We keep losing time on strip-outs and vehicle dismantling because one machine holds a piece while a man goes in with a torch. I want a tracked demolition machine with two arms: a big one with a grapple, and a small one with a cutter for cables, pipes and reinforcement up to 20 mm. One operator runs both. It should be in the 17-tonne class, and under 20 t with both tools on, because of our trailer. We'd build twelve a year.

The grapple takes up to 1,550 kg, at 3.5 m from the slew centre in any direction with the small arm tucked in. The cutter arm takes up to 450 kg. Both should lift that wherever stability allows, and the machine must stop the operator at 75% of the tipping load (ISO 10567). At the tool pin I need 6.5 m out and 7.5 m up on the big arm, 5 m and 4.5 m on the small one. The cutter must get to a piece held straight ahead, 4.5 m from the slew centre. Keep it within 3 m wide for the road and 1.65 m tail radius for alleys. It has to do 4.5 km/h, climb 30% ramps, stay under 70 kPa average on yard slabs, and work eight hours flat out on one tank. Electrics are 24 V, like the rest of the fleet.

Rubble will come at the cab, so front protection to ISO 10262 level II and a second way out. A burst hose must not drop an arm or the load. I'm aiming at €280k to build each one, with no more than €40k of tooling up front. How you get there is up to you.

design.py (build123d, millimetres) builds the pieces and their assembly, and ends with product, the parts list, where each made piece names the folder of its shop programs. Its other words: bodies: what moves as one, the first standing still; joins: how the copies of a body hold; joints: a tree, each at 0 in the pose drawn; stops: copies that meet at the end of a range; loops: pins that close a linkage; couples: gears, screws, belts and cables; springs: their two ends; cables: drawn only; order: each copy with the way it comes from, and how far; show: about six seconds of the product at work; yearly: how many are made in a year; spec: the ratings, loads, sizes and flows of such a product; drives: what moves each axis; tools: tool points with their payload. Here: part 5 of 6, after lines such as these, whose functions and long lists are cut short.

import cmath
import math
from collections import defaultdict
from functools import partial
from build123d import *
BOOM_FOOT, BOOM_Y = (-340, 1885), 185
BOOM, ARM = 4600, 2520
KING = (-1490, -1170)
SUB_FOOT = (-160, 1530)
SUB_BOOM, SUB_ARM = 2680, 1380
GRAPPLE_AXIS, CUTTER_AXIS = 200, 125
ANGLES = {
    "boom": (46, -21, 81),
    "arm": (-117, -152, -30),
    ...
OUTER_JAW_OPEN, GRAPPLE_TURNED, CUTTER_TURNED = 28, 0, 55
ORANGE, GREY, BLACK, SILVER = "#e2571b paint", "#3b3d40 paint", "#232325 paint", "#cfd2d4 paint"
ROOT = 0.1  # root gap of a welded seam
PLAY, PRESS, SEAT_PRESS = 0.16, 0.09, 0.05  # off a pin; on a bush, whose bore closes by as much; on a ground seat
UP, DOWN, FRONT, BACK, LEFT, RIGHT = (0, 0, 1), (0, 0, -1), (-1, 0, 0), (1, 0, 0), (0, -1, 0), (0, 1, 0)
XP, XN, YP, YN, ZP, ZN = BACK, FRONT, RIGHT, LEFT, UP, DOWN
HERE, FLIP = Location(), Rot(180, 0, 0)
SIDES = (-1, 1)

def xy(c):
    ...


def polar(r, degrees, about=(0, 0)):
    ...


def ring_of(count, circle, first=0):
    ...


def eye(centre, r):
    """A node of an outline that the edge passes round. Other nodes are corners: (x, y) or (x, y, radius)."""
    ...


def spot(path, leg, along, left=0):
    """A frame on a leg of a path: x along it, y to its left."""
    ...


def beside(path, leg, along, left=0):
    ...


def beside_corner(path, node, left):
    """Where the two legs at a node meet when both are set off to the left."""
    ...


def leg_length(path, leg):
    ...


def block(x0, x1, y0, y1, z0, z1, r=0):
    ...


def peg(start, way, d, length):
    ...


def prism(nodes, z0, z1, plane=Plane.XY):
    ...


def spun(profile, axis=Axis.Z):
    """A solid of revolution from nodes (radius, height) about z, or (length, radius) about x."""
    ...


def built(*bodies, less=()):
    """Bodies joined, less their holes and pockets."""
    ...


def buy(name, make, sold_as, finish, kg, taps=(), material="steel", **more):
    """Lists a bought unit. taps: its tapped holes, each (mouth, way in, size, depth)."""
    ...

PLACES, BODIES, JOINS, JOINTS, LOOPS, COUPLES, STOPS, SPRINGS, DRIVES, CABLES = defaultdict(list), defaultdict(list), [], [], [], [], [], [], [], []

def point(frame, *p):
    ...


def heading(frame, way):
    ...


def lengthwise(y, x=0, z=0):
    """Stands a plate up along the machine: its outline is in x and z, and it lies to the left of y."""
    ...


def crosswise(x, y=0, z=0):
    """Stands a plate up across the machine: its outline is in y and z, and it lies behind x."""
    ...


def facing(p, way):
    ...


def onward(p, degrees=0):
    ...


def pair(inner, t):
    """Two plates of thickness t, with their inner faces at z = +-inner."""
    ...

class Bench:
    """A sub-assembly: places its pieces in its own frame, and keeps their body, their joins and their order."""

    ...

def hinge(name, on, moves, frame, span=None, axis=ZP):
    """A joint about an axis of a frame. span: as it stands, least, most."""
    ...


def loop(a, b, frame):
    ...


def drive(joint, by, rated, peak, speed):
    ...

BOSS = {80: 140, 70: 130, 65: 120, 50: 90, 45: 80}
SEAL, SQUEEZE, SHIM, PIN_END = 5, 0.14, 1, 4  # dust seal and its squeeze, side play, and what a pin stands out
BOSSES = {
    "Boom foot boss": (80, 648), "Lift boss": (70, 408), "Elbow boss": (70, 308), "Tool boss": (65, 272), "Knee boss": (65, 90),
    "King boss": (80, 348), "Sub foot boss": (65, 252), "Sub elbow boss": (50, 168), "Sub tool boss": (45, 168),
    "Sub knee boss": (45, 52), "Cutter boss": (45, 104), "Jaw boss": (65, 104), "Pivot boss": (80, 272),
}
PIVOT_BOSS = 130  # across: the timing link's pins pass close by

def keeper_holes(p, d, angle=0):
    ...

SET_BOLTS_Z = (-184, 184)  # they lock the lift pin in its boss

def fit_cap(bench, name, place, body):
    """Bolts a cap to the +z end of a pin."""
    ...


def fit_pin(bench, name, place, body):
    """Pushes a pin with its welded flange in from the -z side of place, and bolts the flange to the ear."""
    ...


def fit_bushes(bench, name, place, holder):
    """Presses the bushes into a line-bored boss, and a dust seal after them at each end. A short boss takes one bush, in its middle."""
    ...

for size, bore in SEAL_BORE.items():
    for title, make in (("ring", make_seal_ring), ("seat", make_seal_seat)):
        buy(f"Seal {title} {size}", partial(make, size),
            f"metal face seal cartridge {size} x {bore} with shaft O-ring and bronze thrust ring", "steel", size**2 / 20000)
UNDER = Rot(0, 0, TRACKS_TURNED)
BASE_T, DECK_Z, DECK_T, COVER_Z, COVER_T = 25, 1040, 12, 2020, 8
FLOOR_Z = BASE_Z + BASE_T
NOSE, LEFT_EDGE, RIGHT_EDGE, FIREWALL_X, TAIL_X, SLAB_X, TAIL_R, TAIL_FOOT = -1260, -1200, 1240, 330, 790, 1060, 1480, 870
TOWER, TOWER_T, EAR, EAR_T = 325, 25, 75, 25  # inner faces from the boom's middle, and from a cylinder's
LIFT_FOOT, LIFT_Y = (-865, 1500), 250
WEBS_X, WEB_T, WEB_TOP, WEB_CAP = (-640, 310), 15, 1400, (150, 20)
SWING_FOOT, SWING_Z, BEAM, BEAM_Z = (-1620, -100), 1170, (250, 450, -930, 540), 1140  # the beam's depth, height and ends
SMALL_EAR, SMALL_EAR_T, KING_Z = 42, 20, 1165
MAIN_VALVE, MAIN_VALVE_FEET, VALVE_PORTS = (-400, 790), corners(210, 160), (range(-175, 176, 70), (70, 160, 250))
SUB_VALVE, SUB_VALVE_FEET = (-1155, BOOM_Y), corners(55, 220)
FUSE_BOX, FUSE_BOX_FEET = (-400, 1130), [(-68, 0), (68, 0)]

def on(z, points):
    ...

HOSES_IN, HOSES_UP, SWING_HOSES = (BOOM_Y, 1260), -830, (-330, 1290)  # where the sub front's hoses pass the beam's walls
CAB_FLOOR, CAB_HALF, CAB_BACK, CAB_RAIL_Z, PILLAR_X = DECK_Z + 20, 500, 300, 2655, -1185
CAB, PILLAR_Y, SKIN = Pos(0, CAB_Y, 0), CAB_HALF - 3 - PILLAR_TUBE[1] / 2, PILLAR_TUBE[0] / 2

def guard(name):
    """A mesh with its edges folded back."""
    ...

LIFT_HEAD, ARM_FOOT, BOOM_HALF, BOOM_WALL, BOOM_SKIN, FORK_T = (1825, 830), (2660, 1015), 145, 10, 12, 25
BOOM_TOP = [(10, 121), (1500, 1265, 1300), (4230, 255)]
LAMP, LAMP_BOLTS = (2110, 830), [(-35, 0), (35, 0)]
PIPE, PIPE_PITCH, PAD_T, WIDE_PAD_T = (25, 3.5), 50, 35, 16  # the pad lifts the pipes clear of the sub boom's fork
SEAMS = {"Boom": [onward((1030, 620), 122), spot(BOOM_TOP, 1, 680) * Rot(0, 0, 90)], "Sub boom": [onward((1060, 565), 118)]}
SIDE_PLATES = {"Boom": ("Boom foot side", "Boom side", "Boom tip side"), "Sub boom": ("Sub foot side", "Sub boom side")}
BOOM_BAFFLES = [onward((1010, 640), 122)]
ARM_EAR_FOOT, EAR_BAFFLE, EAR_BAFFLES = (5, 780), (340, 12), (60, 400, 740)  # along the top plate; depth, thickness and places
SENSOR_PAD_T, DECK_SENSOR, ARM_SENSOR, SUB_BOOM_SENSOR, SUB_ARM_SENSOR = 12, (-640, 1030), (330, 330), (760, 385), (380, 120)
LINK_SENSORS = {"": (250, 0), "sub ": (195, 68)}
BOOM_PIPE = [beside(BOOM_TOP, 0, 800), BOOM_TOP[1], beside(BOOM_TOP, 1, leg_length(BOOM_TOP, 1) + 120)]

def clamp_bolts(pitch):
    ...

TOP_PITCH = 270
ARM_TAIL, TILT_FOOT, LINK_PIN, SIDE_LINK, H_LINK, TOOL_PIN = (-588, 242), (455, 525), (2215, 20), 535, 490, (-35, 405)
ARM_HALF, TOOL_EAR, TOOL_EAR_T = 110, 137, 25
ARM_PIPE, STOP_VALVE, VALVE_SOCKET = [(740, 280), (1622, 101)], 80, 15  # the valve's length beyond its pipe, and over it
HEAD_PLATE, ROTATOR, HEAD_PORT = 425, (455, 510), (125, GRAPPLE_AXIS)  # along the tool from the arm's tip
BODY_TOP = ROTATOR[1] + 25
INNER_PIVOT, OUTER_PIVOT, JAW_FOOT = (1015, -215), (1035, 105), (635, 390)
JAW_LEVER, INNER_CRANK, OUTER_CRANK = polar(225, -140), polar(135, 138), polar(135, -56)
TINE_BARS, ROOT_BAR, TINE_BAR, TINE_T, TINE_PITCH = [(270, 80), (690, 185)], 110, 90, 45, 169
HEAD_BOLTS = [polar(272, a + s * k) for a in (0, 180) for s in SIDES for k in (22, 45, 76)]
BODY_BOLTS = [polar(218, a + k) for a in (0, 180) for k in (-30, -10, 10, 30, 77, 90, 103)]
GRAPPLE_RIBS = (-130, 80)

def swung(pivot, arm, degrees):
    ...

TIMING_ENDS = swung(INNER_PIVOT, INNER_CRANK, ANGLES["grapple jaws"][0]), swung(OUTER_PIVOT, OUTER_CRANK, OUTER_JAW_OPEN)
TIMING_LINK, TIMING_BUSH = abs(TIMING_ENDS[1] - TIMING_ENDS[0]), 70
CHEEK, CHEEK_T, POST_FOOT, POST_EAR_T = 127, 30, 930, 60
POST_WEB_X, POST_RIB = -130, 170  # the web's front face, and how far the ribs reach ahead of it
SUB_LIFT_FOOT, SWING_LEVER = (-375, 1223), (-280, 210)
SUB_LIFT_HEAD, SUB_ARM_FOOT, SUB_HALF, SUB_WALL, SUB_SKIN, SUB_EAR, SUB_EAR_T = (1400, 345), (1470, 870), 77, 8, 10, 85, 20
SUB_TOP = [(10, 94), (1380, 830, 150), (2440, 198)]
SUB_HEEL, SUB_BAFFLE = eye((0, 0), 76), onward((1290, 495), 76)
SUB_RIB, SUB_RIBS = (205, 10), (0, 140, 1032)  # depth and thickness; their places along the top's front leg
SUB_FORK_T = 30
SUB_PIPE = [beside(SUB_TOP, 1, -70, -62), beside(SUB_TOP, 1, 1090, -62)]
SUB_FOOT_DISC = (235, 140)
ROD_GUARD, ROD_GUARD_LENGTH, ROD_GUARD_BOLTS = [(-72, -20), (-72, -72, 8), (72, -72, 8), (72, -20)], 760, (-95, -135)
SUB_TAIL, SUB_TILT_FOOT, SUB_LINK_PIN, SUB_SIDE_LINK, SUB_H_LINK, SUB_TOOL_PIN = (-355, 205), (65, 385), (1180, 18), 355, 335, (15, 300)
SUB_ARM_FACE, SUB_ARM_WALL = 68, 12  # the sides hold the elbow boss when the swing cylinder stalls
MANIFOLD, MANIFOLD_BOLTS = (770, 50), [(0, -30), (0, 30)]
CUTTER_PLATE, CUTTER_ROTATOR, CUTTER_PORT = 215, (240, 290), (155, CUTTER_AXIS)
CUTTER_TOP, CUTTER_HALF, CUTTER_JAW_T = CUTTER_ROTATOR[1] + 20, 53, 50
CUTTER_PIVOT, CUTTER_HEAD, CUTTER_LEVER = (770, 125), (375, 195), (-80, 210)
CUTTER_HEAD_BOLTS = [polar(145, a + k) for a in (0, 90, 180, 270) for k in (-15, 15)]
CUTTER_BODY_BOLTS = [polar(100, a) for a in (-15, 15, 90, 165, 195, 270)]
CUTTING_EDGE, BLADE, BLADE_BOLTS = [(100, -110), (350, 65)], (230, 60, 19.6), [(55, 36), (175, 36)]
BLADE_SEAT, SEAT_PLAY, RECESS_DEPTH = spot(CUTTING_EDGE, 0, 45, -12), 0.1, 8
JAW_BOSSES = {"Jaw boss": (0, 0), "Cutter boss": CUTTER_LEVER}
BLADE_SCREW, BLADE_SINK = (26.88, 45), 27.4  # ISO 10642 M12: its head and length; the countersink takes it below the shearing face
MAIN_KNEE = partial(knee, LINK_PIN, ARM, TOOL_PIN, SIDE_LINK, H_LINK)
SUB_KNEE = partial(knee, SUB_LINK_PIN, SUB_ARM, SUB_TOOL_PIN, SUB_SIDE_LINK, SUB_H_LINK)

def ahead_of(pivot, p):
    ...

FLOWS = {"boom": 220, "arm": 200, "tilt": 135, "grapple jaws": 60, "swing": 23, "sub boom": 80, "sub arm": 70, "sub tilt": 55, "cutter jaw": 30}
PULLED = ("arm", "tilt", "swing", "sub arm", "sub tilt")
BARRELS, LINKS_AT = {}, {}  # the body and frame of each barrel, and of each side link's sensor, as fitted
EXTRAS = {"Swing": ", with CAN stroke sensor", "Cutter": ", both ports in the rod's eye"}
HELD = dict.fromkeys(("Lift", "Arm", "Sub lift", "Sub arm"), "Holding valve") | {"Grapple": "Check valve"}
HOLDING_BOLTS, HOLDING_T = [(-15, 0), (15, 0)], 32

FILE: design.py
class Ram:
    """A bought cylinder along x. foot, head: the pin and the width of each eye. start, nose: from each pin to the barrel when closed.
    pipe: how far its feed pipe is turned from +y, in degrees, if it has one."""

    def __init__(self, name, joint, fixed, moving, bore, rod, tube, bar, foot, head, start, nose, pipe=0, finish=ORANGE):
        self.name, self.joint, self.bore, self.rod, self.tube, self.foot, self.head, self.start, self.pipe = name, joint, bore, rod, tube, foot, head, start, pipe
        self.length = lambda degrees: abs(moving(degrees) - complex(*fixed))
        self.closed, self.open = sorted(map(self.length, ANGLES[joint][1:]))
        self.piston, self.gland, self.end = (80, 130, self.closed - nose) if tube >= 120 and self.closed > 1000 else (35, 40, self.closed - nose)
        self.floor = self.end - self.gland - self.piston - (self.open - self.closed)
        self.push = bar / 10 * math.pi * bore**2 / 4
        sold_as = f"hydraulic cylinder {bore}/{rod} x {self.open - self.closed:.0f}, bushed eyes with nipples, {bar} bar" + EXTRAS.get(name, "")
        steel = lambda d, length: d * d * length * 6.17e-6
        guard = [((x, -68, 0), YP, 10, 20) for x in ROD_GUARD_BOLTS] if name == "Sub lift" else []
        fork = [((*p, -foot[1] / 2), ZP, 10, 25) for p in keeper_holes((0, 0), 45, 90)] if name == "Cutter" else []
        self.valve_seat = Rot(pipe, 0, 0) * Pos(start + 65, tube / 2 + 33) * Rot(-90, 0, 0) if name in HELD else None
        fork += [(point(self.valve_seat, *p, 0), heading(self.valve_seat, ZN), 8, 16) for p in HOLDING_BOLTS] if name in HELD else []
        buy(f"{name} barrel", self.make_barrel, sold_as, finish, steel(tube, self.end) - steel(bore, self.end - self.gland - self.floor), fork)
        buy(f"{name} rod", self.make_rod, sold_as, "chrome", steel(rod, self.closed - self.floor))
        buy(f"{name} eye", self.make_eye, sold_as, finish, steel(BOSS[head[0]], head[1]) * 0.8, guard)

    def make_barrel(self):
        r, end, (d, width) = self.tube / 2, self.end, self.foot
        big = self.gland > 100
        collar = [(end - 190, r), (end - 170, r + 14), (end - 45, r + 14), (end - 45, r - 12), (end, r - 16)] if big else [(end - 60, r),
            (end - 56, r + 2), (end - 6, r + 2), (end, r - 4)]
        parts = [spun([(self.start, 0), (self.start, r - 10), (self.start + 10, r), *collar, (end, self.rod / 2 + 0.05),
            (end - self.gland, self.rod / 2 + 0.05), (end - self.gland, self.bore / 2 + 0.05), (self.floor, self.bore / 2 + 0.05),
            (self.floor, 0)], Axis.X)]
        if self.name == "Cutter":
            parts += [prism([eye((0, 0), 50), (self.start + 12, -38), (self.start + 12, 38)], *sorted((s * CUTTER_HALF, s * width / 2))) for s in SIDES]
        else:
            parts += [peg((0, 0, -width / 2), ZP, BOSS[d], width),
                block(0, self.start + 5, -0.35 * BOSS[d], 0.35 * BOSS[d], *(s * min(width / 2 - 2, 0.6 * r) for s in SIDES))]
        if big:
            parts += [peg((end - 46, *p), XP, 20, 16) for p in ring_of(10, self.tube + 2)]
        if self.pipe is not None:
            feed = [block(x, x + 50, r - 4, r + 33, -18, 18) for x in (self.start + 40, end - self.gland - 110)]
            feed.append(peg((self.start + 50, r + 18, 0), XP, 22, end - self.gland - self.start - 150))
            parts += [Rot(self.pipe, 0, 0) * part for part in feed]
        return built(*parts, less=[peg((0, 0, -width), ZP, d, 2 * width)])

    def make_rod(self):
        back, front = self.floor - self.closed, -BOSS[self.head[0]] / 2 - 8
        return built(spun([(back, 0), (back, self.bore / 2), (back + self.piston, self.bore / 2), (back + self.piston, self.rod / 2),
            (front, self.rod / 2), (front, 0)], Axis.X))

    def make_eye(self):
        d, width = self.head
        parts = [peg((0, 0, -width / 2), ZP, BOSS[d], width), peg((-BOSS[d] / 2 - 8, 0, 0), XP, min(self.rod + 12, width - 4), 30)]
        if self.name == "Sub lift":
            parts += [prism([(-10, -30), (-45, -32), (-150, -32), (-150, -68), (-40, -68)], -20, 20)]
        return built(*parts, less=[peg((0, 0, -width), ZP, d, 2 * width)])

    def rating(self, count=1):
        """What so many give at their joint: N m at the mean lever, the way that carries the load; N m pushing at the best lever; degrees a second."""
        _, low, high = ANGLES[self.joint]
        levers = [abs(self.length(a + 1) - self.length(a)) / math.radians(1) / 1000 for a in range(low, high)]
        working = self.push * (1 - (self.rod / self.bore) ** 2 if self.joint in PULLED else 1)
        litres = count * math.pi * self.bore**2 / 4 * (self.open - self.closed) / 1e6
        return count * working * sum(levers) / len(levers), count * self.push * max(levers), math.floor((high - low) * FLOWS[self.joint] / 60 / litres)

    def fit(self, line, label, on_body, to_body, foot, head, way=YP):
        """Lays it between two pins, given as frames; returns its frame at each, and barrel and rod."""
        place = Location(Plane(foot.position, head.position - foot.position, heading(foot, ZP)))
        length = (head.position - foot.position).length
        barrel, rod, slide = f"{label} barrel", f"{label} rod", f"{label} stroke"
        end = place * Pos(length, 0, 0)
        names = [line.copy(f"{self.name} barrel", place, barrel), line.copy(f"{self.name} rod", end, rod)]
        line.step([*names, line.copy(f"{self.name} eye", end, rod, weld=names[1])], heading(place, way))  # its maker friction-welds the eye to the rod
        BARRELS[label] = barrel, place
        if self.valve_seat:
            line.put(HELD[self.name], place * self.valve_seat, heading(place * self.valve_seat, ZP), 20, barrel)
            line.bolt(8, 45, on(HOLDING_T, HOLDING_BOLTS), ZP, place * self.valve_seat, barrel, True)
        stroke = [round(at - length, 3) + 0 for at in (self.closed, self.open)]
        hinge(f"{label} foot", on_body, barrel, place)
        JOINTS.append({"name": slide, "type": "slide", "on": barrel, "moves": rod, "at": point(place, self.end, 0, 0),
            "axis": heading(place, XP), "range": stroke})
        STOPS.extend({"joint": slide, "at": at, "between": [names[1], names[0]]} for at in stroke)
        loop(rod, to_body, end)
        return place, end, names


LIFT_CYLINDER = Ram("Lift", "boom", ahead_of(BOOM_FOOT, LIFT_FOOT), partial(swung, (0, 0), LIFT_HEAD), 105, 70, 130, 343, (70, 148),
    (70, 90), 110, 150, 180)
# Fully open it buckles at 1490 kN, 2.8 times its push.
ARM_CYLINDER = Ram("Arm", "arm", ARM_FOOT, partial(swung, (BOOM, 0), ARM_TAIL), 140, 90, 165, 343, (70, 148), (70, 148), 135, 150)
TILT_CYLINDER = Ram("Tilt", "tilt", TILT_FOOT, MAIN_KNEE, 110, 70, 130, 343, (70, 148), (65, 90), 100, 95)
GRAPPLE_CYLINDER = Ram("Grapple", "grapple jaws", JAW_FOOT, partial(swung, INNER_PIVOT, JAW_LEVER), 125, 70, 150, 343, (65, 272), (70, 82), 90, 110)
SWING_CYLINDER = Ram("Swing", "swing", SWING_FOOT, partial(swung, KING, SWING_LEVER), 90, 50, 106, 245, (50, 82), (50, 82), 85, 120, None, GREY)
# Fully open it buckles at 690 kN, 3.6 times its push.
SUB_LIFT_CYLINDER = Ram("Sub lift", "sub boom", ahead_of(SUB_FOOT, SUB_LIFT_FOOT), partial(swung, (0, 0), SUB_LIFT_HEAD), 100, 60, 115, 245,
    (50, 82), (50, 82), 90, 165, 90)
SUB_ARM_CYLINDER = Ram("Sub arm", "sub arm", SUB_ARM_FOOT, partial(swung, (SUB_BOOM, 0), SUB_TAIL), 90, 50, 106, 245, (50, 82), (50, 82), 120, 120)
SUB_TILT_CYLINDER = Ram("Sub tilt", "sub tilt", SUB_TILT_FOOT, SUB_KNEE, 75, 45, 88, 245, (50, 82), (45, 62), 72, 60)
CUTTER_CYLINDER = Ram("Cutter", "cutter jaw", CUTTER_HEAD, partial(swung, CUTTER_PIVOT, CUTTER_LEVER), 110, 50, 128, 245, (45, 156),
    (45, 104), 68, 64, None, BLACK)


# ---------------------------------------------------------------- building the two fronts
def pitched(x, y, z, degrees):
    """The frame of a link that points forward and up."""
    return Location(Plane((x, y, z), (-math.cos(math.radians(degrees)), 0, math.sin(math.radians(degrees))), YP))


def toward(a, b):
    return onward(xy(a), math.degrees(cmath.phase(b - a)))


BOOM_AT = pitched(BOOM_FOOT[0], BOOM_Y, BOOM_FOOT[1], ANGLES["boom"][0])
ARM_AT = BOOM_AT * onward((BOOM, 0), ANGLES["arm"][0])
HEAD_AT = ARM_AT * onward((ARM, 0), ANGLES["tilt"][0])
GRAPPLE_AT = HEAD_AT * Pos(0, GRAPPLE_AXIS) * Rot(GRAPPLE_TURNED, 0, 0)
POST_AT = onward(KING, ANGLES["swing"][0])
SUB_BOOM_AT = POST_AT * pitched(SUB_FOOT[0], 0, SUB_FOOT[1], ANGLES["sub boom"][0])
SUB_ARM_AT = SUB_BOOM_AT * onward((SUB_BOOM, 0), ANGLES["sub arm"][0])
SUB_HEAD_AT = SUB_ARM_AT * onward((SUB_ARM, 0), ANGLES["sub tilt"][0])
CUTTER_AT = SUB_HEAD_AT * Pos(0, CUTTER_AXIS) * Rot(CUTTER_TURNED, 0, 0)


def weld_box(bench, name, half, wall, baffles, bosses, below=YN, under_top=(), ribs=()):
    """Two sides with baffles between them and bosses through them, closed by a top and a bottom plate. under_top: the places of ear baffles.
    ribs: the places of baffles that go in with the others, and are welded to the top too. Its first result gives the two side plates at a place."""
    titles, left, right = SIDE_PLATES.get(name, [f"{name} side"]), [], []
    length_at = lambda place: sum((seam.inverse() * place).position.Y < 0 for seam in SEAMS.get(name, ()))
    sides_at = lambda place: [left[length_at(place)], right[length_at(place)]]
    for title in titles:
        left.append(bench.put(title, Pos(0, 0, -half - wall), weld=left[-1:]))
    inside = [(length_at(place), bench.put(f"{name} {kind}", place, ZP, weld=left[length_at(place)]))
        for kind, places in (("baffle", baffles), ("rib", ribs)) for place in places]
    for k, title in enumerate(titles):
        right.append(bench.put(title, Pos(0, 0, half), ZP, weld=right[-1:] + [baffle for n, baffle in inside if n == k]))
    held = [(boss_name, Pos(*p), bench.put(boss_name, Pos(*p), ZP, 700, weld=sides_at(Pos(*p)))) for boss_name, p in bosses]
    top = bench.put(f"{name} top", HERE, YP, weld=left + right + [rib for _, rib in inside[len(baffles) :]])
    for place in under_top:
        bench.put("Ear baffle", place, heading(place, YN), 500, weld=[top, *sides_at(place)])
    return sides_at, top, bench.put(f"{name} bottom", HERE, below, weld=left + right), held


def shut_foot(bench, name, plates, hub, face, t):
    bench.put(f"{name} wrap", HERE, (-2, -1, 0), weld=plates)
    return [bench.put(f"{name} doubler", place, way, weld=[plate_name, hub]) for plate_name, place, way in zip(plates, pair(face, t), (ZN, ZP))]


def fit_sensor(bench, seat, holder, body=None):
    """Welds a pad to a link, and bolts an angle sensor to it."""
    bench.put("Sensor pad", seat, heading(seat, ZP), 30, body, weld=holder)
    bolt_sensor(bench, seat * Pos(0, 0, SENSOR_PAD_T), body)


def bolt_sensor(bench, seat, body=None):
    bench.put("Angle sensor", seat, heading(seat, ZP), 30, body)
    bench.bolt(8, 16, on(6, LAMP_BOLTS), ZP, seat, body)


def side_pads(bench, sides_at, face, spots):
    """Welds a pad on both sides at each spot; returns the frames of the pads' faces."""
    faces = []
    for k, s in enumerate(SIDES):
        for place in spots:
            seat = place * Pos(0, 0, s * face) * Rot(90 - 90 * s, 0, 90)
            bench.put("Twin pad", seat, (0, 0, s), weld=sides_at(place)[k])
            faces.append(seat * Pos(0, 0, PAD_T))
    return faces


def clamp_pipes(bench, piece, pitch, faces, pairs):
    """The faces are shared out evenly among the pairs of pipes."""
    for k, face in enumerate(faces):
        bench.put(piece, face * Rot(90, 0, 0), heading(face, ZP), 60, clamp=pairs[k * len(pairs) // len(faces)])
        bench.bolt(10, 50, [(x, 0, 36) for x in clamp_bolts(pitch)], ZP, face, painted=True)


def straight_pipes(bench, piece, path, face):
    middle = lambda k, s: spot(path, 0, leg_length(path, 0) / 2, k * PIPE_PITCH / 2) * Pos(0, 0, s * (face + PAD_T + PIPE[0] / 2))
    return [[bench.put(piece, middle(k, s) * Rot(0, 90, 0), (0, 0, s)) for k in SIDES] for s in SIDES]


def boom_pipe_shift(off):
    """The shift that sets a copy of the boom's pipe off the top edge along both legs."""
    return Pos(*xy(complex(*beside_corner(BOOM_TOP, 1, off)) - complex(*BOOM_TOP[1][:2])))


BOOM_PIPES = [(-65 + k * PIPE_PITCH / 2, s * (BOOM_HALF + BOOM_WALL + PAD_T + PIPE[0] / 2)) for s in SIDES for k in SIDES]
BOOM_PIPES += [(BOOM_SKIN + ROOT + WIDE_PAD_T + PIPE[0] / 2, s * TOP_PITCH / 2) for s in SIDES]


def build_boom():
    boom, face = Bench("boom", BOOM_AT, "boom"), BOOM_HALF + BOOM_WALL
    under_ears = [spot(BOOM_TOP, 1, along - EAR_BAFFLE[1] / 2, ROOT) * Rot(0, 90, 0) for along in EAR_BAFFLES]
    sides_at, top, bottom, bosses = weld_box(boom, "Boom", BOOM_HALF, BOOM_WALL, BOOM_BAFFLES, [("Boom foot boss", (0, 0)), ("Lift boss", LIFT_HEAD)],
        under_top=under_ears)
    foot, knee_plates, tip = (sides_at(Pos(*p)) for p in ((0, 0), LIFT_HEAD, (BOOM, 0)))
    boom.put("Boom end", HERE, XP, weld=tip)
    shut_foot(boom, "Boom foot", [*foot, top, bottom], bosses[0][2], face, 16)
    for k, (fork, doubler, way) in enumerate(zip(pair(face, FORK_T), pair(face, 8), (ZN, ZP))):
        boom.put("Boom fork", fork, way, weld=tip[k])
        boom.put("Lift doubler", Pos(*LIFT_HEAD) * doubler, way, weld=knee_plates[k])
    boom.put_pair("Arm cylinder ear", EAR, EAR_T, YP, weld=top)
    stations = [(0, 950), (1, 90), (1, 1000), (1, 1900)]
    twins = side_pads(boom, sides_at, face, [spot(BOOM_TOP, *s, -65) for s in stations])
    wides = [spot(BOOM_TOP, *s, BOOM_SKIN + ROOT) * Rot(-90, 0, 90) for s in (stations[0], *stations[2:])]
    for place in wides:
        boom.put("Wide pad", place, heading(place, ZP), weld=top)
    fit_bushes(boom, *bosses[0])
    pipes = [boom.put("Boom pipe", boom_pipe_shift(off) * Pos(0, 0, z), (0, 0, math.copysign(1, z))) for off, z in BOOM_PIPES]
    clamp_pipes(boom, "Twin clamp", PIPE_PITCH, twins, [pipes[:2], pipes[2:4]])
    clamp_pipes(boom, "Wide clamp", TOP_PITCH, [place * Pos(0, 0, WIDE_PAD_T) for place in wides], [pipes[4:]])
    lamp = Pos(*LAMP, -face) * Rot(0, 180, 0)
    boom.put("Work lamp", lamp, ZN)
    boom.bolt(8, 16, on(5, LAMP_BOLTS), ZP, lamp)
    bolt_sensor(boom, Pos(*LAMP, face))
    return boom


def build_arm():
    arm, face = Bench("arm", ARM_AT, "arm"), ARM_HALF + BOOM_WALL
    sides_at, top, bottom, bosses = weld_box(arm, "Arm", ARM_HALF, BOOM_WALL, [HERE],
        [("Elbow boss", (0, 0)), ("Tool boss", LINK_PIN), ("Tool boss", (ARM, 0))], (-1, -1, 0))
    arm.put("Tail cover", HERE, (-2, 1, 0), weld=arm.put_pair("Tail ear", EAR, EAR_T, XN, weld=bottom))
    arm.put("Tilt ear cover", HERE, YP, weld=arm.put_pair("Tilt ear", EAR, EAR_T, YP, weld=top))
    arm.put("Arm tip wrap", HERE, XP, weld=[*sides_at(HERE), top, bottom])
    fit_sensor(arm, Pos(*ARM_SENSOR, face), sides_at(HERE)[1])
    twins = side_pads(arm, sides_at, face, [spot(ARM_PIPE, 0, along) for along in (90, 800)])
    for boss_name, place, holder in bosses:
        fit_bushes(arm, boss_name, place, holder)
    pipes = straight_pipes(arm, "Arm pipe", ARM_PIPE, face)
    clamp_pipes(arm, "Twin clamp", PIPE_PITCH, twins, pipes)
    for twin, s in zip(pipes, SIDES):
        for pipe, k in zip(twin, SIDES):
            end = spot(ARM_PIPE, 0, leg_length(ARM_PIPE, 0), k * PIPE_PITCH / 2) * Pos(0, 0, s * (face + PAD_T + PIPE[0] / 2)) * Rot(90 - 90 * s, 0, 0)
            arm.put("Stop valve", end, heading(end, XP), 30, crimp=pipe)
    return arm


def build_sub_boom():
    boom, face = Bench("sub boom", SUB_BOOM_AT, "sub boom"), SUB_HALF + SUB_WALL
    ribs = [spot(SUB_TOP, 1, along) * Rot(0, 90, 0) for along in SUB_RIBS]
    sides_at, top, bottom, bosses = weld_box(boom, "Sub boom", SUB_HALF, SUB_WALL, [SUB_BAFFLE], [("Sub foot boss", (0, 0))], ribs=ribs)
    JOINS.append([bottom, f"Sub boom rib-{len(ribs)}", "weld"])  # through the open tip
    foot, tip = sides_at(HERE), sides_at(Pos(SUB_BOOM, 0))
    boom.put("Sub boom end", HERE, XP, weld=tip)
    doublers = shut_foot(boom, "Sub foot", [*foot, top, bottom], bosses[0][2], face, SUB_EAR_T)
    boom.put("Sub foot disc", Pos(*SUB_FOOT_DISC, -face - SUB_EAR_T) * FLIP, ZN, weld=doublers[0])
    for plate_name, fork, way in zip(tip, pair(face, SUB_FORK_T), (ZN, ZP)):
        boom.put("Sub boom fork", fork, way, weld=plate_name)
    boom.put_pair("Sub lift ear", SMALL_EAR, SMALL_EAR_T, YN, weld=bottom)
    boom.put_pair("Sub arm cylinder ear", SMALL_EAR, SMALL_EAR_T, YP, weld=top)
    twins = side_pads(boom, sides_at, face, [spot(SUB_PIPE, 0, along) for along in (160, 920)])
    fit_sensor(boom, Pos(*SUB_BOOM_SENSOR, face), foot[1])
    fit_bushes(boom, *bosses[0])
    clamp_pipes(boom, "Twin clamp", PIPE_PITCH, twins, straight_pipes(boom, "Sub pipe", SUB_PIPE, face))
    return boom


def build_sub_arm():
    arm = Bench("sub arm", SUB_ARM_AT, "sub arm")
    sides_at, top, bottom, bosses = weld_box(arm, "Sub arm", SUB_ARM_FACE - SUB_ARM_WALL, SUB_ARM_WALL, [],
        [("Sub elbow boss", (0, 0)), ("Sub tool boss", SUB_LINK_PIN), ("Sub tool boss", (SUB_ARM, 0))], (-1, -1, 0))
    arm.put_pair("Sub arm ear", SMALL_EAR, SMALL_EAR_T, (-1, 1, 0), weld=[top, bottom])
    arm.put("Sub tip wrap", HERE, XP, weld=[*sides_at(HERE), top, bottom])
    fit_sensor(arm, Pos(*SUB_ARM_SENSOR, SUB_ARM_FACE), sides_at(HERE)[1])
    for boss_name, place, holder in bosses:
        fit_bushes(arm, boss_name, place, holder)
    for s in SIDES:
        seat = Pos(*MANIFOLD, s * SUB_ARM_FACE) * Rot(90 - 90 * s, 0, 0)
        arm.put("Hose manifold", seat, (0, 0, s))
        arm.bolt(8, 45, on(36, MANIFOLD_BOLTS), ZP, seat, painted=True)
    return arm


def build_post():
    post, side = Bench("swing post", POST_AT, "swing post"), lengthwise(0)
    web = post.put("Post web", crosswise(POST_WEB_X))
    ears = [post.put("Post ear", Pos(0, 0, z), way, weld=web) for z, way in ((POST_FOOT, DOWN), (KING_Z + 175, UP))]
    inner_ear, _ = post.put_pair("Post cylinder ear", SMALL_EAR, SMALL_EAR_T, FRONT, side, weld=web)
    ribs = post.put_pair("Post rib", SMALL_EAR, SMALL_EAR_T, RIGHT, Pos(0, 0, SWING_Z), weld=[web, inner_ear])
    outer = post.put("Outer cheek", lengthwise(-CHEEK), LEFT, weld=[web, *ears])
    post.put("Post ledge", Pos(0, 0, 1380), LEFT, weld=outer)
    inner = post.put("Inner cheek", lengthwise(CHEEK + CHEEK_T), RIGHT, weld=[web, *ears, *ribs])
    post.put_pair("Swing lever", SMALL_EAR, SMALL_EAR_T, RIGHT, Pos(0, 0, SWING_Z), weld=inner)
    post.put("Reflector", lengthwise(-CHEEK - CHEEK_T, 15, 1200), LEFT, 20, glue=outer)
    return post


def build_h_link(name, place, pieces, length, half, t, knee_z):
    link, (side, web, long_boss, short_boss) = Bench(name, place, name), pieces
    sides = link.put_pair(side, half, t, weld=link.put(web))
    bosses = [(long_boss, HERE, link.put(long_boss, HERE, ZP, weld=sides))]
    for plate_name, s in zip(sides, SIDES):
        seat = Pos(length, 0, s * knee_z) * Rot(90 - 90 * s, 0, 0)
        bosses.append((short_boss, seat, link.put(short_boss, seat, (0, 0, s), weld=plate_name)))
    for boss_name, seat, holder in bosses:
        fit_bushes(link, boss_name, seat, holder)
    return link


def build_grapple_head():
    head = Bench("grapple head", HEAD_AT, "grapple head")
    flange = head.put("Grapple flange", crosswise(HEAD_PLATE, GRAPPLE_AXIS))
    sides = head.put_pair("Grapple head side", TOOL_EAR, TOOL_EAR_T, XN, weld=flange)
    for piece in ("Grapple head front", "Grapple head back"):
        head.put(piece, HERE, XN, weld=[flange, *sides])
    for plate_name, s in zip(sides, SIDES):
        for y in (-130, 130):
            head.put("Grapple head rib", Pos(0, GRAPPLE_AXIS + y, s * (TOOL_EAR + TOOL_EAR_T)) * Rot(90 * s, 0, 0) * Pos(0, 0, -7.5),
                (0, 0, s), weld=[flange, plate_name])
    return head


def fit_rotator(line, name, head, body, size, bolts, plate_t, height):
    """Bolts the rotator under a head, and returns its two parts."""
    on_head, on_body = head * crosswise(size), body * crosswise(size)
    parts = line.step([line.copy(f"{name.capitalize()} rotator case", on_head, f"{name} head"),
        line.copy(f"{name.capitalize()} rotator ring", on_body, name)], heading(head, XP))
    line.bolt(*bolts[0], on(-plate_t, bolts[1]), ZN, on_head, f"{name} head", name == "grapple")
    hinge(f"{name} rotation", f"{name} head", name, on_head * Pos(0, 0, height / 2))
    return parts


def build_jaw(name, place, lever, length, tines):
    jaw, turn = Bench(name, place, name), HERE if name == "outer jaw" else FLIP
    outward = turn * Rot(0, 0, 45)
    hub = jaw.put("Pivot boss", outward)
    middle = [jaw.put("Tine", turn * Pos(0, 0, -TINE_T / 2))] if 0 in tines else []
    root, brace = (jaw.put(f"{length} {bar} bar", turn * Pos(*p), ZP, 400, weld=middle) for p, bar in zip(TINE_BARS, ("root", "tine")))
    levers = jaw.put_pair(lever, SMALL_EAR, SMALL_EAR_T, weld=[hub, root])
    for z in filter(None, tines):
        beside_it = [] if middle else [levers[z < 0]]
        jaw.put("Tine", turn * Pos(0, 0, z - TINE_T / 2), heading(turn, (0, 0, z)), weld=[root, brace, *beside_it])
    fit_bushes(jaw, "Pivot boss", HERE, hub)
    jaw.put("Grease nipple", outward * facing((PIVOT_BOSS / 2, 0, 0), XP), heading(outward, XP), 10)
    return jaw

def build_grapple():
    tool = Bench("grapple", HERE, "grapple")
    tool.take(build_grapple_head())
    drive("grapple rotation", fit_rotator(tool, "grapple", HEAD_AT * Pos(0, GRAPPLE_AXIS), GRAPPLE_AT, ROTATOR[0], ((16, 55), HEAD_BOLTS),
        30, 55), 1500, 2000, 75)
    body = Bench("grapple body", GRAPPLE_AT, "grapple")
    top = body.put("Grapple top", crosswise(ROTATOR[1]))
    sides = body.put_pair("Grapple side", TOOL_EAR, TOOL_EAR_T, XP, weld=top)
    body.put("Grapple guard", HERE, YP, weld=sides)
    for plate_name, s in zip(sides, SIDES):
        for y in GRAPPLE_RIBS:
            body.put("Grapple rib", Pos(0, y, s * (TOOL_EAR + TOOL_EAR_T)) * Rot(90 * s, 0, 0) * Pos(0, 0, -7.5), (0, 0, s), weld=[top, plate_name])
    down = heading(GRAPPLE_AT, XP)
    tool.take(body, down)
    tool.bolt(20, 55, on(0, BODY_BOLTS), ZP, GRAPPLE_AT * crosswise(BODY_TOP), painted=True)

    inner, outer = GRAPPLE_AT * onward(INNER_PIVOT, ANGLES["grapple jaws"][0]), GRAPPLE_AT * onward(OUTER_PIVOT, OUTER_JAW_OPEN)
    jaws, link_at = Bench("grapple jaws", HERE, "inner jaw"), GRAPPLE_AT * toward(*TIMING_ENDS)
    jaws.take(build_jaw("inner jaw", inner, "Inner jaw lever", "Short", [s * TINE_PITCH / 2 for s in SIDES]))
    link = Bench("timing link", link_at, "timing link")
    bar = link.put("Timing link", Pos(0, 0, SHIM - SMALL_EAR))
    for x in (0, TIMING_LINK):
        link.put("Timing bush", Pos(x, 0, -TIMING_BUSH / 2), ZP, press=bar)
        for end in (HERE, FLIP):
            link.put("Dust seal 70", end * Pos(x, 0, TIMING_BUSH / 2 + 0.5), heading(end, ZP), press=bar)
    jaws.take(link, heading(GRAPPLE_AT, YP))
    fit_pin(jaws, "Grapple pin", inner * onward(INNER_CRANK, 57), "inner jaw")
    jaws.take(build_jaw("outer jaw", outer, "Outer jaw lever", "Long", [-TINE_PITCH, 0, TINE_PITCH]), heading(GRAPPLE_AT, YP))
    fit_pin(jaws, "Grapple pin", outer * onward(OUTER_CRANK, 35), "outer jaw")
    foot, lever = GRAPPLE_AT * Pos(*JAW_FOOT), inner * Pos(*JAW_LEVER)
    *_, by = GRAPPLE_CYLINDER.fit(jaws, "grapple cylinder", "grapple", "inner jaw", foot, lever, YN)
    fit_pin(jaws, "Grapple pin", lever, "inner jaw")
    tool.take(jaws, heading(GRAPPLE_AT, (1, -0.9, 0)), 700)
    for name, p in (("Tool pin", JAW_FOOT), ("Pivot pin", INNER_PIVOT), ("Pivot pin", OUTER_PIVOT)):
        fit_pin(tool, name, GRAPPLE_AT * Pos(*p), "grapple")
    hinge("grapple jaws", "grapple", "inner jaw", inner, ANGLES["grapple jaws"])
    hinge("outer jaw", "grapple", "outer jaw", outer)
    hinge("timing link", "inner jaw", "timing link", link_at)
    loop("timing link", "outer jaw", link_at * Pos(TIMING_LINK, 0))
    drive("grapple jaws", by, *GRAPPLE_CYLINDER.rating())  # shared by both jaws: 40 kN at the tips of each
    return tool


def build_cutter():
    tool, head = Bench("cutter", HERE, "cutter"), Bench("cutter head", SUB_HEAD_AT, "cutter head")
    flange = head.put("Cutter flange", crosswise(CUTTER_PLATE, CUTTER_AXIS))
    head.put("Cutter head front", HERE, XN, weld=[flange, *head.put_pair("Cutter head side", SUB_EAR, SUB_EAR_T, XN, weld=flange)])
    tool.take(head)
    drive("cutter rotation", fit_rotator(tool, "cutter", SUB_HEAD_AT * Pos(0, CUTTER_AXIS), CUTTER_AT, CUTTER_ROTATOR[0],
        ((12, 45), CUTTER_HEAD_BOLTS), 25, 50), 450, 600, 90)
    body = Bench("cutter body", CUTTER_AT, "cutter")
    top = body.put("Cutter top", crosswise(CUTTER_ROTATOR[1]))
    for plate_name, s in zip(body.put_pair("Cutter side", CUTTER_HALF, 25, XP, weld=top), SIDES):
        for y in (-45, 45):
            body.put("Cutter rib", Pos(0, y, s * (CUTTER_HALF + 25)) * Rot(90 * s, 0, 0) * Pos(0, 0, -6), (0, 0, s), weld=[top, plate_name])
    tool.take(body, heading(CUTTER_AT, XP))
    tool.bolt(16, 50, on(0, CUTTER_BODY_BOLTS), ZP, CUTTER_AT * crosswise(CUTTER_TOP))
    for name, half in (("cutter jaw A", CUTTER_AT), ("cutter jaw B", CUTTER_AT * FLIP)):
        jaw = Bench(name, half * onward(CUTTER_PIVOT, ANGLES["cutter jaw"][0]), name)
        blank = jaw.put("Cutter jaw", Pos(0, 0, 0.1))
        for hub, p, holder in [(hub, p, jaw.put(hub, Pos(*p), ZP, weld=blank)) for hub, p in JAW_BOSSES.items()]:
            fit_bushes(jaw, hub, Pos(*p), holder)
        jaw.put("Blade", BLADE_SEAT * Pos(0, 0, 0.1), ZN)
        sunk = 0.1 + (BLADE_SINK - BLADE_SCREW[0]) / 2
        jaw.step([jaw.copy("Blade screw", BLADE_SEAT * Pos(*p, sunk) * FLIP) for p in BLADE_BOLTS], ZN, BLADE_SCREW[1] + 2)
        tool.take(jaw, heading(half, YP))
        for end in (HERE, FLIP):
            tool.put("Thrust shim 65", half * Pos(*CUTTER_PIVOT) * end * Pos(0, 0, CUTTER_HALF - SHIM + 0.05), heading(half, YP))
        fit_pin(tool, "Jaw pin", half * onward(CUTTER_PIVOT, 60), "cutter")
        foot, _, by = CUTTER_CYLINDER.fit(tool, f"{name} cylinder", name, "cutter", jaw.frame * Pos(*CUTTER_LEVER), half * Pos(*CUTTER_HEAD), YN)
        fit_pin(tool, "Cutter pin", foot * Rot(0, 0, 90), f"{name} cylinder barrel")
        fit_pin(tool, "Cutter pin", half * onward(CUTTER_HEAD, 60), "cutter")
        hinge(name, "cutter", name, jaw.frame, ANGLES["cutter jaw"])
        drive(name, by, *CUTTER_CYLINDER.rating())  # 270 kN in the middle of the blade
    return tool


def fit_axis(line, cylinder, on_body, to_body, foot, head, pins, way=YP):
    """Pins a cylinder in, and lists it as the drive of its joint."""
    *frames, by = cylinder.fit(line, f"{cylinder.joint} cylinder", on_body, to_body, foot, head, way)
    for name, place, body in zip(pins, (foot, head), (on_body, to_body)):
        fit_pin(line, name, place, body)
    drive(cylinder.joint, by, *cylinder.rating())
    return frames


def fit_wrist(line, front, arm_at, head_at, tool, cylinder, foot, link_pin, knee_at, tool_pin, ear, pins, h_link):
    """Pins a tool to an arm's tip, and closes its four-bar linkage."""
    arm, head, links, rocker = f"{front}arm", f"{tool.name} head", f"{front}side links", f"{front}tool link"
    line.take(tool, heading(head_at, XP))
    fit_pin(line, pins[1], head_at, head)
    tool_at, side_at = head_at * Pos(*tool_pin), arm_at * toward(complex(*link_pin), knee_at)
    knee_frame = side_at * Pos(abs(knee_at - complex(*link_pin)), 0)
    rocker_at = Location(Plane(tool_at.position, knee_frame.position - tool_at.position, heading(arm_at, ZP)))
    line.take(build_h_link(rocker, rocker_at, *h_link), heading(rocker_at, XP))
    fit_pin(line, pins[1], tool_at, head)
    right = line.put_pair(f"{front}side link".capitalize(), *ear, place=side_at, body=links)[1]
    LINKS_AT[front] = links, side_at * Pos(*LINK_SENSORS[front], sum(ear))
    fit_sensor(line, LINKS_AT[front][1], right, links)
    fit_pin(line, pins[2], side_at, links)
    fit_axis(line, cylinder, arm, links, arm_at * Pos(*foot), knee_frame, pins[::2], (1, 1, 0))
    hinge(f"{front}tilt", arm, head, head_at, ANGLES[f"{front}tilt"])
    hinge(links, arm, links, side_at)
    hinge(rocker, head, rocker, rocker_at)
    loop(rocker, links, knee_frame)


def fit_main_front(line):
    line.take(build_boom(), heading(BOOM_AT, XP))
    fit_pin(line, "Boom foot pin", lengthwise(BOOM_Y, *BOOM_FOOT), "upper")
    hinge("boom", "upper", "boom", BOOM_AT, ANGLES["boom"])
    for side, s in (("left", -1), ("right", 1)):
        foot = pitched(LIFT_FOOT[0], BOOM_Y + s * LIFT_Y, LIFT_FOOT[1], 0)
        *_, by = LIFT_CYLINDER.fit(line, f"{side} lift cylinder", "upper", "boom", foot, BOOM_AT * Pos(*LIFT_HEAD, s * LIFT_Y), YN)
        fit_pin(line, "Cylinder pin", foot * Rot(90 - 90 * s, 0, 0), "upper")
    through = BOOM_AT * Pos(*LIFT_HEAD)
    line.put("Lift pin", through, LEFT, 620, "boom")
    for z in SET_BOLTS_Z:
        line.bolt(16, 35, [(0, (70 - PLAY) / 2 + 35, z)], YP, through, "boom", True, 37, [(0, 3 * z, 0)])
    for end in (through, through * FLIP):
        fit_cap(line, "Lift pin", end, "boom")
    drive("boom", by, *LIFT_CYLINDER.rating(2))

    line.take(build_arm(), heading(BOOM_AT, XP))
    fit_pin(line, "Elbow pin", BOOM_AT * Pos(BOOM, 0), "boom")
    hinge("arm", "boom", "arm", ARM_AT, ANGLES["arm"])
    fit_axis(line, ARM_CYLINDER, "boom", "arm", BOOM_AT * Pos(*ARM_FOOT), ARM_AT * onward(ARM_TAIL, 90), ["Cylinder pin"] * 2)
    h_link = (("Tool link side", "Tool link web", "Tool boss", "Knee boss"), H_LINK, 85, 25, 91)
    fit_wrist(line, "", ARM_AT, HEAD_AT, build_grapple(), TILT_CYLINDER, TILT_FOOT, LINK_PIN, MAIN_KNEE(ANGLES["tilt"][0]), TOOL_PIN,
        (TOOL_EAR, TOOL_EAR_T), ("Cylinder pin", "Tool pin", "Link pin"), h_link)


def fit_sub_front(line):
    line.put("Thrust shim 80", Pos(*KING, KING_Z + BOSSES["King boss"][1] / 2), UP, 20)
    line.take(build_post(), heading(POST_AT, FRONT))
    fit_pin(line, "King pin", POST_AT * Pos(0, 0, KING_Z) * FLIP, "swing post")
    hinge("swing", "upper", "swing post", POST_AT * Pos(0, 0, KING_Z), ANGLES["swing"])
    fit_axis(line, SWING_CYLINDER, "upper", "swing post", Pos(*SWING_FOOT, SWING_Z) * FLIP, POST_AT * Pos(*SWING_LEVER, SWING_Z) * FLIP, ["Short pin"] * 2)

    line.take(build_sub_boom(), heading(SUB_BOOM_AT, XP))
    fit_pin(line, "Sub foot pin", POST_AT * pitched(SUB_FOOT[0], 0, SUB_FOOT[1], 0), "swing post")
    hinge("sub boom", "swing post", "sub boom", SUB_BOOM_AT, ANGLES["sub boom"])
    _, end = fit_axis(line, SUB_LIFT_CYLINDER, "swing post", "sub boom", POST_AT * pitched(SUB_LIFT_FOOT[0], 0, SUB_LIFT_FOOT[1], 0),
        SUB_BOOM_AT * Pos(*SUB_LIFT_HEAD), ["Short pin"] * 2, YN)
    line.put("Rod guard", end * Pos(-70 - ROD_GUARD_LENGTH / 2, 0) * Rot(0, -90, 0), heading(end, YN), body="sub boom cylinder rod")
    line.bolt(10, 20, [(x, -72, 0) for x in ROD_GUARD_BOLTS], YN, end, "sub boom cylinder rod")

    line.take(build_sub_arm(), heading(SUB_BOOM_AT, XP))
    fit_pin(line, "Sub elbow pin", SUB_BOOM_AT * Pos(SUB_BOOM, 0), "sub boom")
    hinge("sub arm", "sub boom", "sub arm", SUB_ARM_AT, ANGLES["sub arm"])
    fit_axis(line, SUB_ARM_CYLINDER, "sub boom", "sub arm", SUB_BOOM_AT * Pos(*SUB_ARM_FOOT), SUB_ARM_AT * Pos(*SUB_TAIL), ["Short pin"] * 2)
    h_link = (("Sub tool link side", "Sub tool link web", "Sub tool boss", "Sub knee boss"), SUB_H_LINK, 48, 15, 58)
    fit_wrist(line, "sub ", SUB_ARM_AT, SUB_HEAD_AT, build_cutter(), SUB_TILT_CYLINDER, SUB_TILT_FOOT, SUB_LINK_PIN,
        SUB_KNEE(ANGLES["sub tilt"][0]), SUB_TOOL_PIN, (SUB_EAR, SUB_EAR_T), ("Short pin", "Sub tool pin", "Sub link pin"), h_link)


# ---------------------------------------------------------------- hoses and cables
UPPER, IN_CAB, BELOW = ("upper", HERE), ("upper", CAB * Pos(0, 0, CAB_FLOOR)), ("undercarriage", UNDER)
ON_BOOM, ON_ARM, ON_HEAD, ON_GRAPPLE = ("boom", BOOM_AT), ("arm", ARM_AT), ("grapple head", HEAD_AT), ("grapple", GRAPPLE_AT)
ON_POST, ON_SUB_BOOM, ON_SUB_ARM = ("swing post", POST_AT), ("sub boom", SUB_BOOM_AT), ("sub arm", SUB_ARM_AT)
ON_SUB_HEAD, ON_CUTTER = ("cutter head", SUB_HEAD_AT), ("cutter", CUTTER_AT)
MAIN_HOSE, TOOL_HOSE, LOOP_HOSE, CUTTER_HOSE, SUB_HOSE, RETURN_HOSE, LOOM, RUBBER = 32, 25, 32, 27, 18, 64, 12, "black rubber"


def lay(d, *stretches, finish=RUBBER):
    stops = [(body, Vector(point(frame, *p))) for (body, frame), *points in stretches for p in points]
    ways = [(b - a) / (b - a).length ** 2 for (_, a), (_, b) in zip(stops, stops[1:])]
    through = [[body, point(HERE, *p), heading(HERE, a + b)] for (body, p), a, b in zip(stops, ways[:1] + ways, ways + ways[-1:])]
    CABLES.append({"d": d, "finish": finish, "through": through})


def valve_port(column, row):
    """From a port of the main valve in through the tower's window."""
    x, z = MAIN_VALVE[0] + VALVE_PORTS[0][column], DECK_Z + VALVE_PORTS[1][row]
    return UPPER, (x, MAIN_VALVE[1] - 145, z), (x, 620, z), (x, 520, z)


def foot_port(label, ram, s, *before):
    """Into the holding valve at the foot of a cylinder."""
    body, place = BARRELS[label]
    y = ram.tube / 2 + 33 + HOLDING_T / 2
    return (body, place * Rot(ram.pipe, 0, 0)), *before, (ram.start - 40, y + 4, s * 20), (ram.start + 30, y, s * 15)


def sensor_port(label, ram, *before):
    """Into the pressure sensor of a holding valve."""
    body, place = BARRELS[label]
    return (body, place * ram.valve_seat), *before, (110, -30, HOLDING_T / 2), (65, 0, HOLDING_T / 2)


def wall_port(label, ram, s, *before):
    """Into the barrel's wall, at its foot or its gland, from the side that the last point before it lies on."""
    x, (_, y, z) = ram.floor + 12 if s < 0 else ram.end - ram.gland - 12, before[-1]
    return BARRELS[label], *before, (x, *polar(ram.tube / 2, math.degrees(math.atan2(z, y))))


def lay_main_front():
    back = lambda along, off, z: (*beside(BOOM_TOP, 0, along, off), z)
    for k, (off, z) in enumerate(BOOM_PIPES):
        s, top, upper = math.copysign(1, z), off > 0, k % 2
        foot, tip = (point(boom_pipe_shift(off), *p, z) for p in BOOM_PIPE[::2])
        rise = (-110 + off / 2, BOOM_Y + z)
        lay(TOOL_HOSE, valve_port((0, 1, 4, 5, 2, 3)[k], 2), (UPPER, (-70, 0.5 * (rise[1] + 380), 1440), (*rise, 1720)),
            (ON_BOOM, back(160, 130 + off / 2, z), back(650, off, z), foot))
        start = ON_BOOM, tip, (tip[0] + 55, tip[1] - 28, z + s * 8)
        if top:
            lay(LOOP_HOSE, start, (ON_ARM, (-50, 30, s * 235), (250, 150, s * 235), (470, 200, s * 195), (580, 390, s * 210)),
                (BARRELS["tilt cylinder"], (160, -20, s * 125), (165, 0, s * 65)))
            continue
        z = s * (ARM_HALF + BOOM_WALL + PAD_T + PIPE[0] / 2)
        on_pipe = lambda along: (*beside(ARM_PIPE, 0, along, (upper - 0.5) * PIPE_PITCH), z)
        elbow = [(10, -10, s * 255), (400, -10, s * 250), (640, 90, s * 190), on_pipe(0)] if upper else [(40, -100, s * 255),
            (440, -105, s * 250), (720, -10, s * 190), on_pipe(0)]
        lay(LOOP_HOSE, start, (ON_ARM, *elbow))
        wrist = [(1890, -90, s * 200), (2030, -235, s * 220), (2260, -95, s * 235)] if upper else [(1905, -230, s * 220),
            (2100, -355, s * 220), (2340, -130, s * 235)]
        x, y = HEAD_PORT[0], HEAD_PORT[1] + (upper - 0.5) * 34
        outlet = leg_length(ARM_PIPE, 0) + STOP_VALVE
        lay(LOOP_HOSE, (ON_ARM, on_pipe(outlet), (*on_pipe(outlet + 30 + 25 * upper)[:2], z + s * 12),
            *wrist), (ON_HEAD, (10, y - 50, s * 290), (x - 25, y, s * 195), (x + 5, y, s * 130), (x + 85, y, s * 60),
            (ROTATOR[0] - 170, y, s * 45)))
    for k, s in enumerate(SIDES):
        z = s * 20
        loops = [(945, 1000), (1140, 1195), (1425, 1300), (1700, 1275), (1950, 1200), (2300, 1225), (2600, 1150)]
        lay(MAIN_HOSE, valve_port(4 + k, 1), (UPPER, (-185 + 30 * s, 330, 1290), (-155, BOOM_Y + z, 1650)),
            (ON_BOOM, back(100, 100, z), back(800, 90, z), *((*p, z) for p in loops)), foot_port("arm cylinder", ARM_CYLINDER, s))
        for n, side in enumerate(("left", "right")):
            y, high = BOOM_Y + (2 * n - 1) * 243 + 18 * s, 1245 - 50 * n
            across = [(-530 + 30 * s, 430, high), (-470 + 20 * s, 250, high), (-450 + 20 * s, y + 150, high)]
            behind_web = [(-490 + 25 * s, y + 5, high - 18 * s)] if n else [*across, (-510 + 10 * s, y + 30 - 12 * s, high - 20 * s)]
            lay(MAIN_HOSE, valve_port(2 * n + k, 1), (UPPER, *behind_web, (WEBS_X[0], y, high - 15), (-730, y, 1190), (-850, y, 1120)),
                foot_port(f"{side} lift cylinder", LIFT_CYLINDER, -s, (-230, 190, -s * 16), (-50, 165, -s * 16)))
        lay(SUB_HOSE, (ON_GRAPPLE, (ROTATOR[1], 0, s * 15), (545, 3, s * 18)),
            (BARRELS["grapple cylinder"], (350, -125, s * 55), (290, -50, s * 105), (215, 50, s * 115), (165, 115, s * 85), (155, 124, s * 30)))
    lay(8, (UPPER, (FUSE_BOX[0] + 55, FUSE_BOX[1] - 25, 1100), (-190, 1020, 1150), (-140, 700, 1410), (-135, 480, 1410), (-140, 0, 1700)),
        (ON_BOOM, back(150, 30, -175), back(700, -140, -168), (1250, 830, -166), (1700, 1000, -166), (1980, 940, -168),
        (LAMP[0] - 30, LAMP[1] + 50, -195)))


def lay_sub_front():
    beam = NOSE - BEAM[0] / 2
    for k in range(12):
        s, pair_no = SIDES[k % 2], k // 2
        u, v = (pair_no % 3 - 1) * 20, (pair_no // 3 * 2 + k % 2 - 1.5) * 25
        feed = UPPER, (SUB_VALVE[0], BOOM_Y - 165 + 30 * k, FLOOR_Z + 170), (SUB_VALVE[0] - 5, BOOM_Y - 110 + 20 * k, 1195), (NOSE + 30,
            HOSES_IN[0] + v, HOSES_IN[1] + u), (NOSE - 60, HOSES_IN[0] + v, HOSES_IN[1] + u), (beam + v, 0, HOSES_IN[1] + u)
        if pair_no == 0:
            y, z = SWING_HOSES[0] + 20 * s, SWING_HOSES[1]
            lay(SUB_HOSE, feed, (UPPER, (beam - 5, y + 40, z), (beam - 105, y, z), (beam - 185, y - 5 - 45 * s, z)),
                wall_port("swing cylinder", SWING_CYLINDER, s, (410 + 165 * s, 0, -70)))
            continue
        out = UPPER, (beam + v, HOSES_UP + 130, 1250 + u), (beam + 0.8 * v - 5, HOSES_UP + u, 1355), (beam + v - 25, HOSES_UP + u - 20, 1490)
        if pair_no == 1:
            lay(SUB_HOSE, feed, out, (ON_POST, (-80, 220, 1575 + 25 * s), (-300, 225, 1520 + 15 * s), (-420, 200, 1330 + 15 * s)),
                foot_port("sub boom cylinder", SUB_LIFT_CYLINDER, s, (-20, 135, s * 25)))
            continue
        z = s * (12, 34, 56, 78)[pair_no - 2]
        back = lambda leg, along, off=SUB_SKIN + 9, z=z: (*beside(SUB_TOP, leg, along, off), z)
        loop_up = UPPER, (beam + v - 30, HOSES_UP + 105 + u, 1640), (beam + v - 30, HOSES_UP + 60 + u, 1790 + u)
        lay(SUB_HOSE, feed, out, loop_up, (ON_POST, (190, 170 + z / 2, 1790 + u), (10, z + 30, 1790)), (ON_SUB_BOOM, back(0, 485, 35), back(0, 600)))
        steel_line = [back(0, 600), back(0, 1030), back(0, 1105), back(0, 1230), back(0, 1290)]
        if pair_no == 2:
            lay(16, (ON_SUB_BOOM, *steel_line[:4]), finish=ORANGE)
            lay(SUB_HOSE, (ON_SUB_BOOM, *steel_line[3:], (1260, 860, z), (1340, 1000, z)), foot_port("sub arm cylinder", SUB_ARM_CYLINDER, s))
        elif pair_no == 5:
            crest = [(*polar(SUB_TOP[1][2] + 22, angle, beside(SUB_TOP, 1, 0, -SUB_TOP[1][2])), z) for angle in (119, 89, 59)]
            lay(16, (ON_SUB_BOOM, *steel_line, back(0, 1400, 21), *crest, back(1, 90, 21), back(1, 330), back(1, 1000)), finish=ORANGE)
            lay(SUB_HOSE, (ON_SUB_BOOM, back(1, 1000), back(1, 1170, 30, s * 100)), (ON_SUB_ARM, (-60, 60, s * 150), (110, 230, s * 130)),
                (BARRELS["sub tilt cylinder"], (135, -20, s * 95), (135, 0, s * 44)))
        else:
            upper, z = pair_no - 3, s * (SUB_HALF + SUB_WALL + PAD_T + PIPE[0] / 2)
            on_pipe = lambda along: (*beside(SUB_PIPE, 0, along, (upper - 0.5) * PIPE_PITCH), z)
            lay(16, (ON_SUB_BOOM, *steel_line[:3], back(0, 1220 + 65 * upper, 30), back(0, 1350 + 50 * upper, 55, z), on_pipe(0)), finish=ORANGE)
            face, x, y = s * (SUB_ARM_FACE + 20), CUTTER_PORT[0], CUTTER_PORT[1] + (upper - 0.5) * 28
            elbow = [(-30, -60, s * 165), (140, -75, s * 175), (410, -235, s * 150), (610, -140, s * 115),
                (MANIFOLD[0] - 70, MANIFOLD[1], face)] if upper else [(-10, -150, s * 160), (260, -190, s * 170), (520, -305, s * 140),
                (700, -170, s * 110), (MANIFOLD[0] - 15, MANIFOLD[1] - 48, face)]
            lay(CUTTER_HOSE, (ON_SUB_BOOM, on_pipe(leg_length(SUB_PIPE, 0)), on_pipe(leg_length(SUB_PIPE, 0) + 130)), (ON_SUB_ARM, *elbow))
            wrist = [(MANIFOLD[0] + 70, MANIFOLD[1], face), (930, -60, s * 110), (1090, -200, s * 135),
                (1260, -110, s * 160)] if upper else [(MANIFOLD[0] + 20, MANIFOLD[1] - 48, face), (920, -200, s * 110),
                (1170, -330, s * 120), (1330, -170, s * 165)]
            lay(CUTTER_HOSE, (ON_SUB_ARM, *wrist), (ON_SUB_HEAD, (x - 70, y - 80, s * 225), (x - 5, y - 5, s * 130), (x, y, s * 69)))
    for name, side in (("A", 1), ("B", -1)):
        for s in SIDES:
            x, y = CUTTER_HEAD
            lay(14, (ON_CUTTER, (CUTTER_ROTATOR[1], side * 12, s * 12), (x - 20, side * 30, s * 16), (x + 5, side * 85, s * 22),
                (x - 8, side * (y - 39), s * 22)))
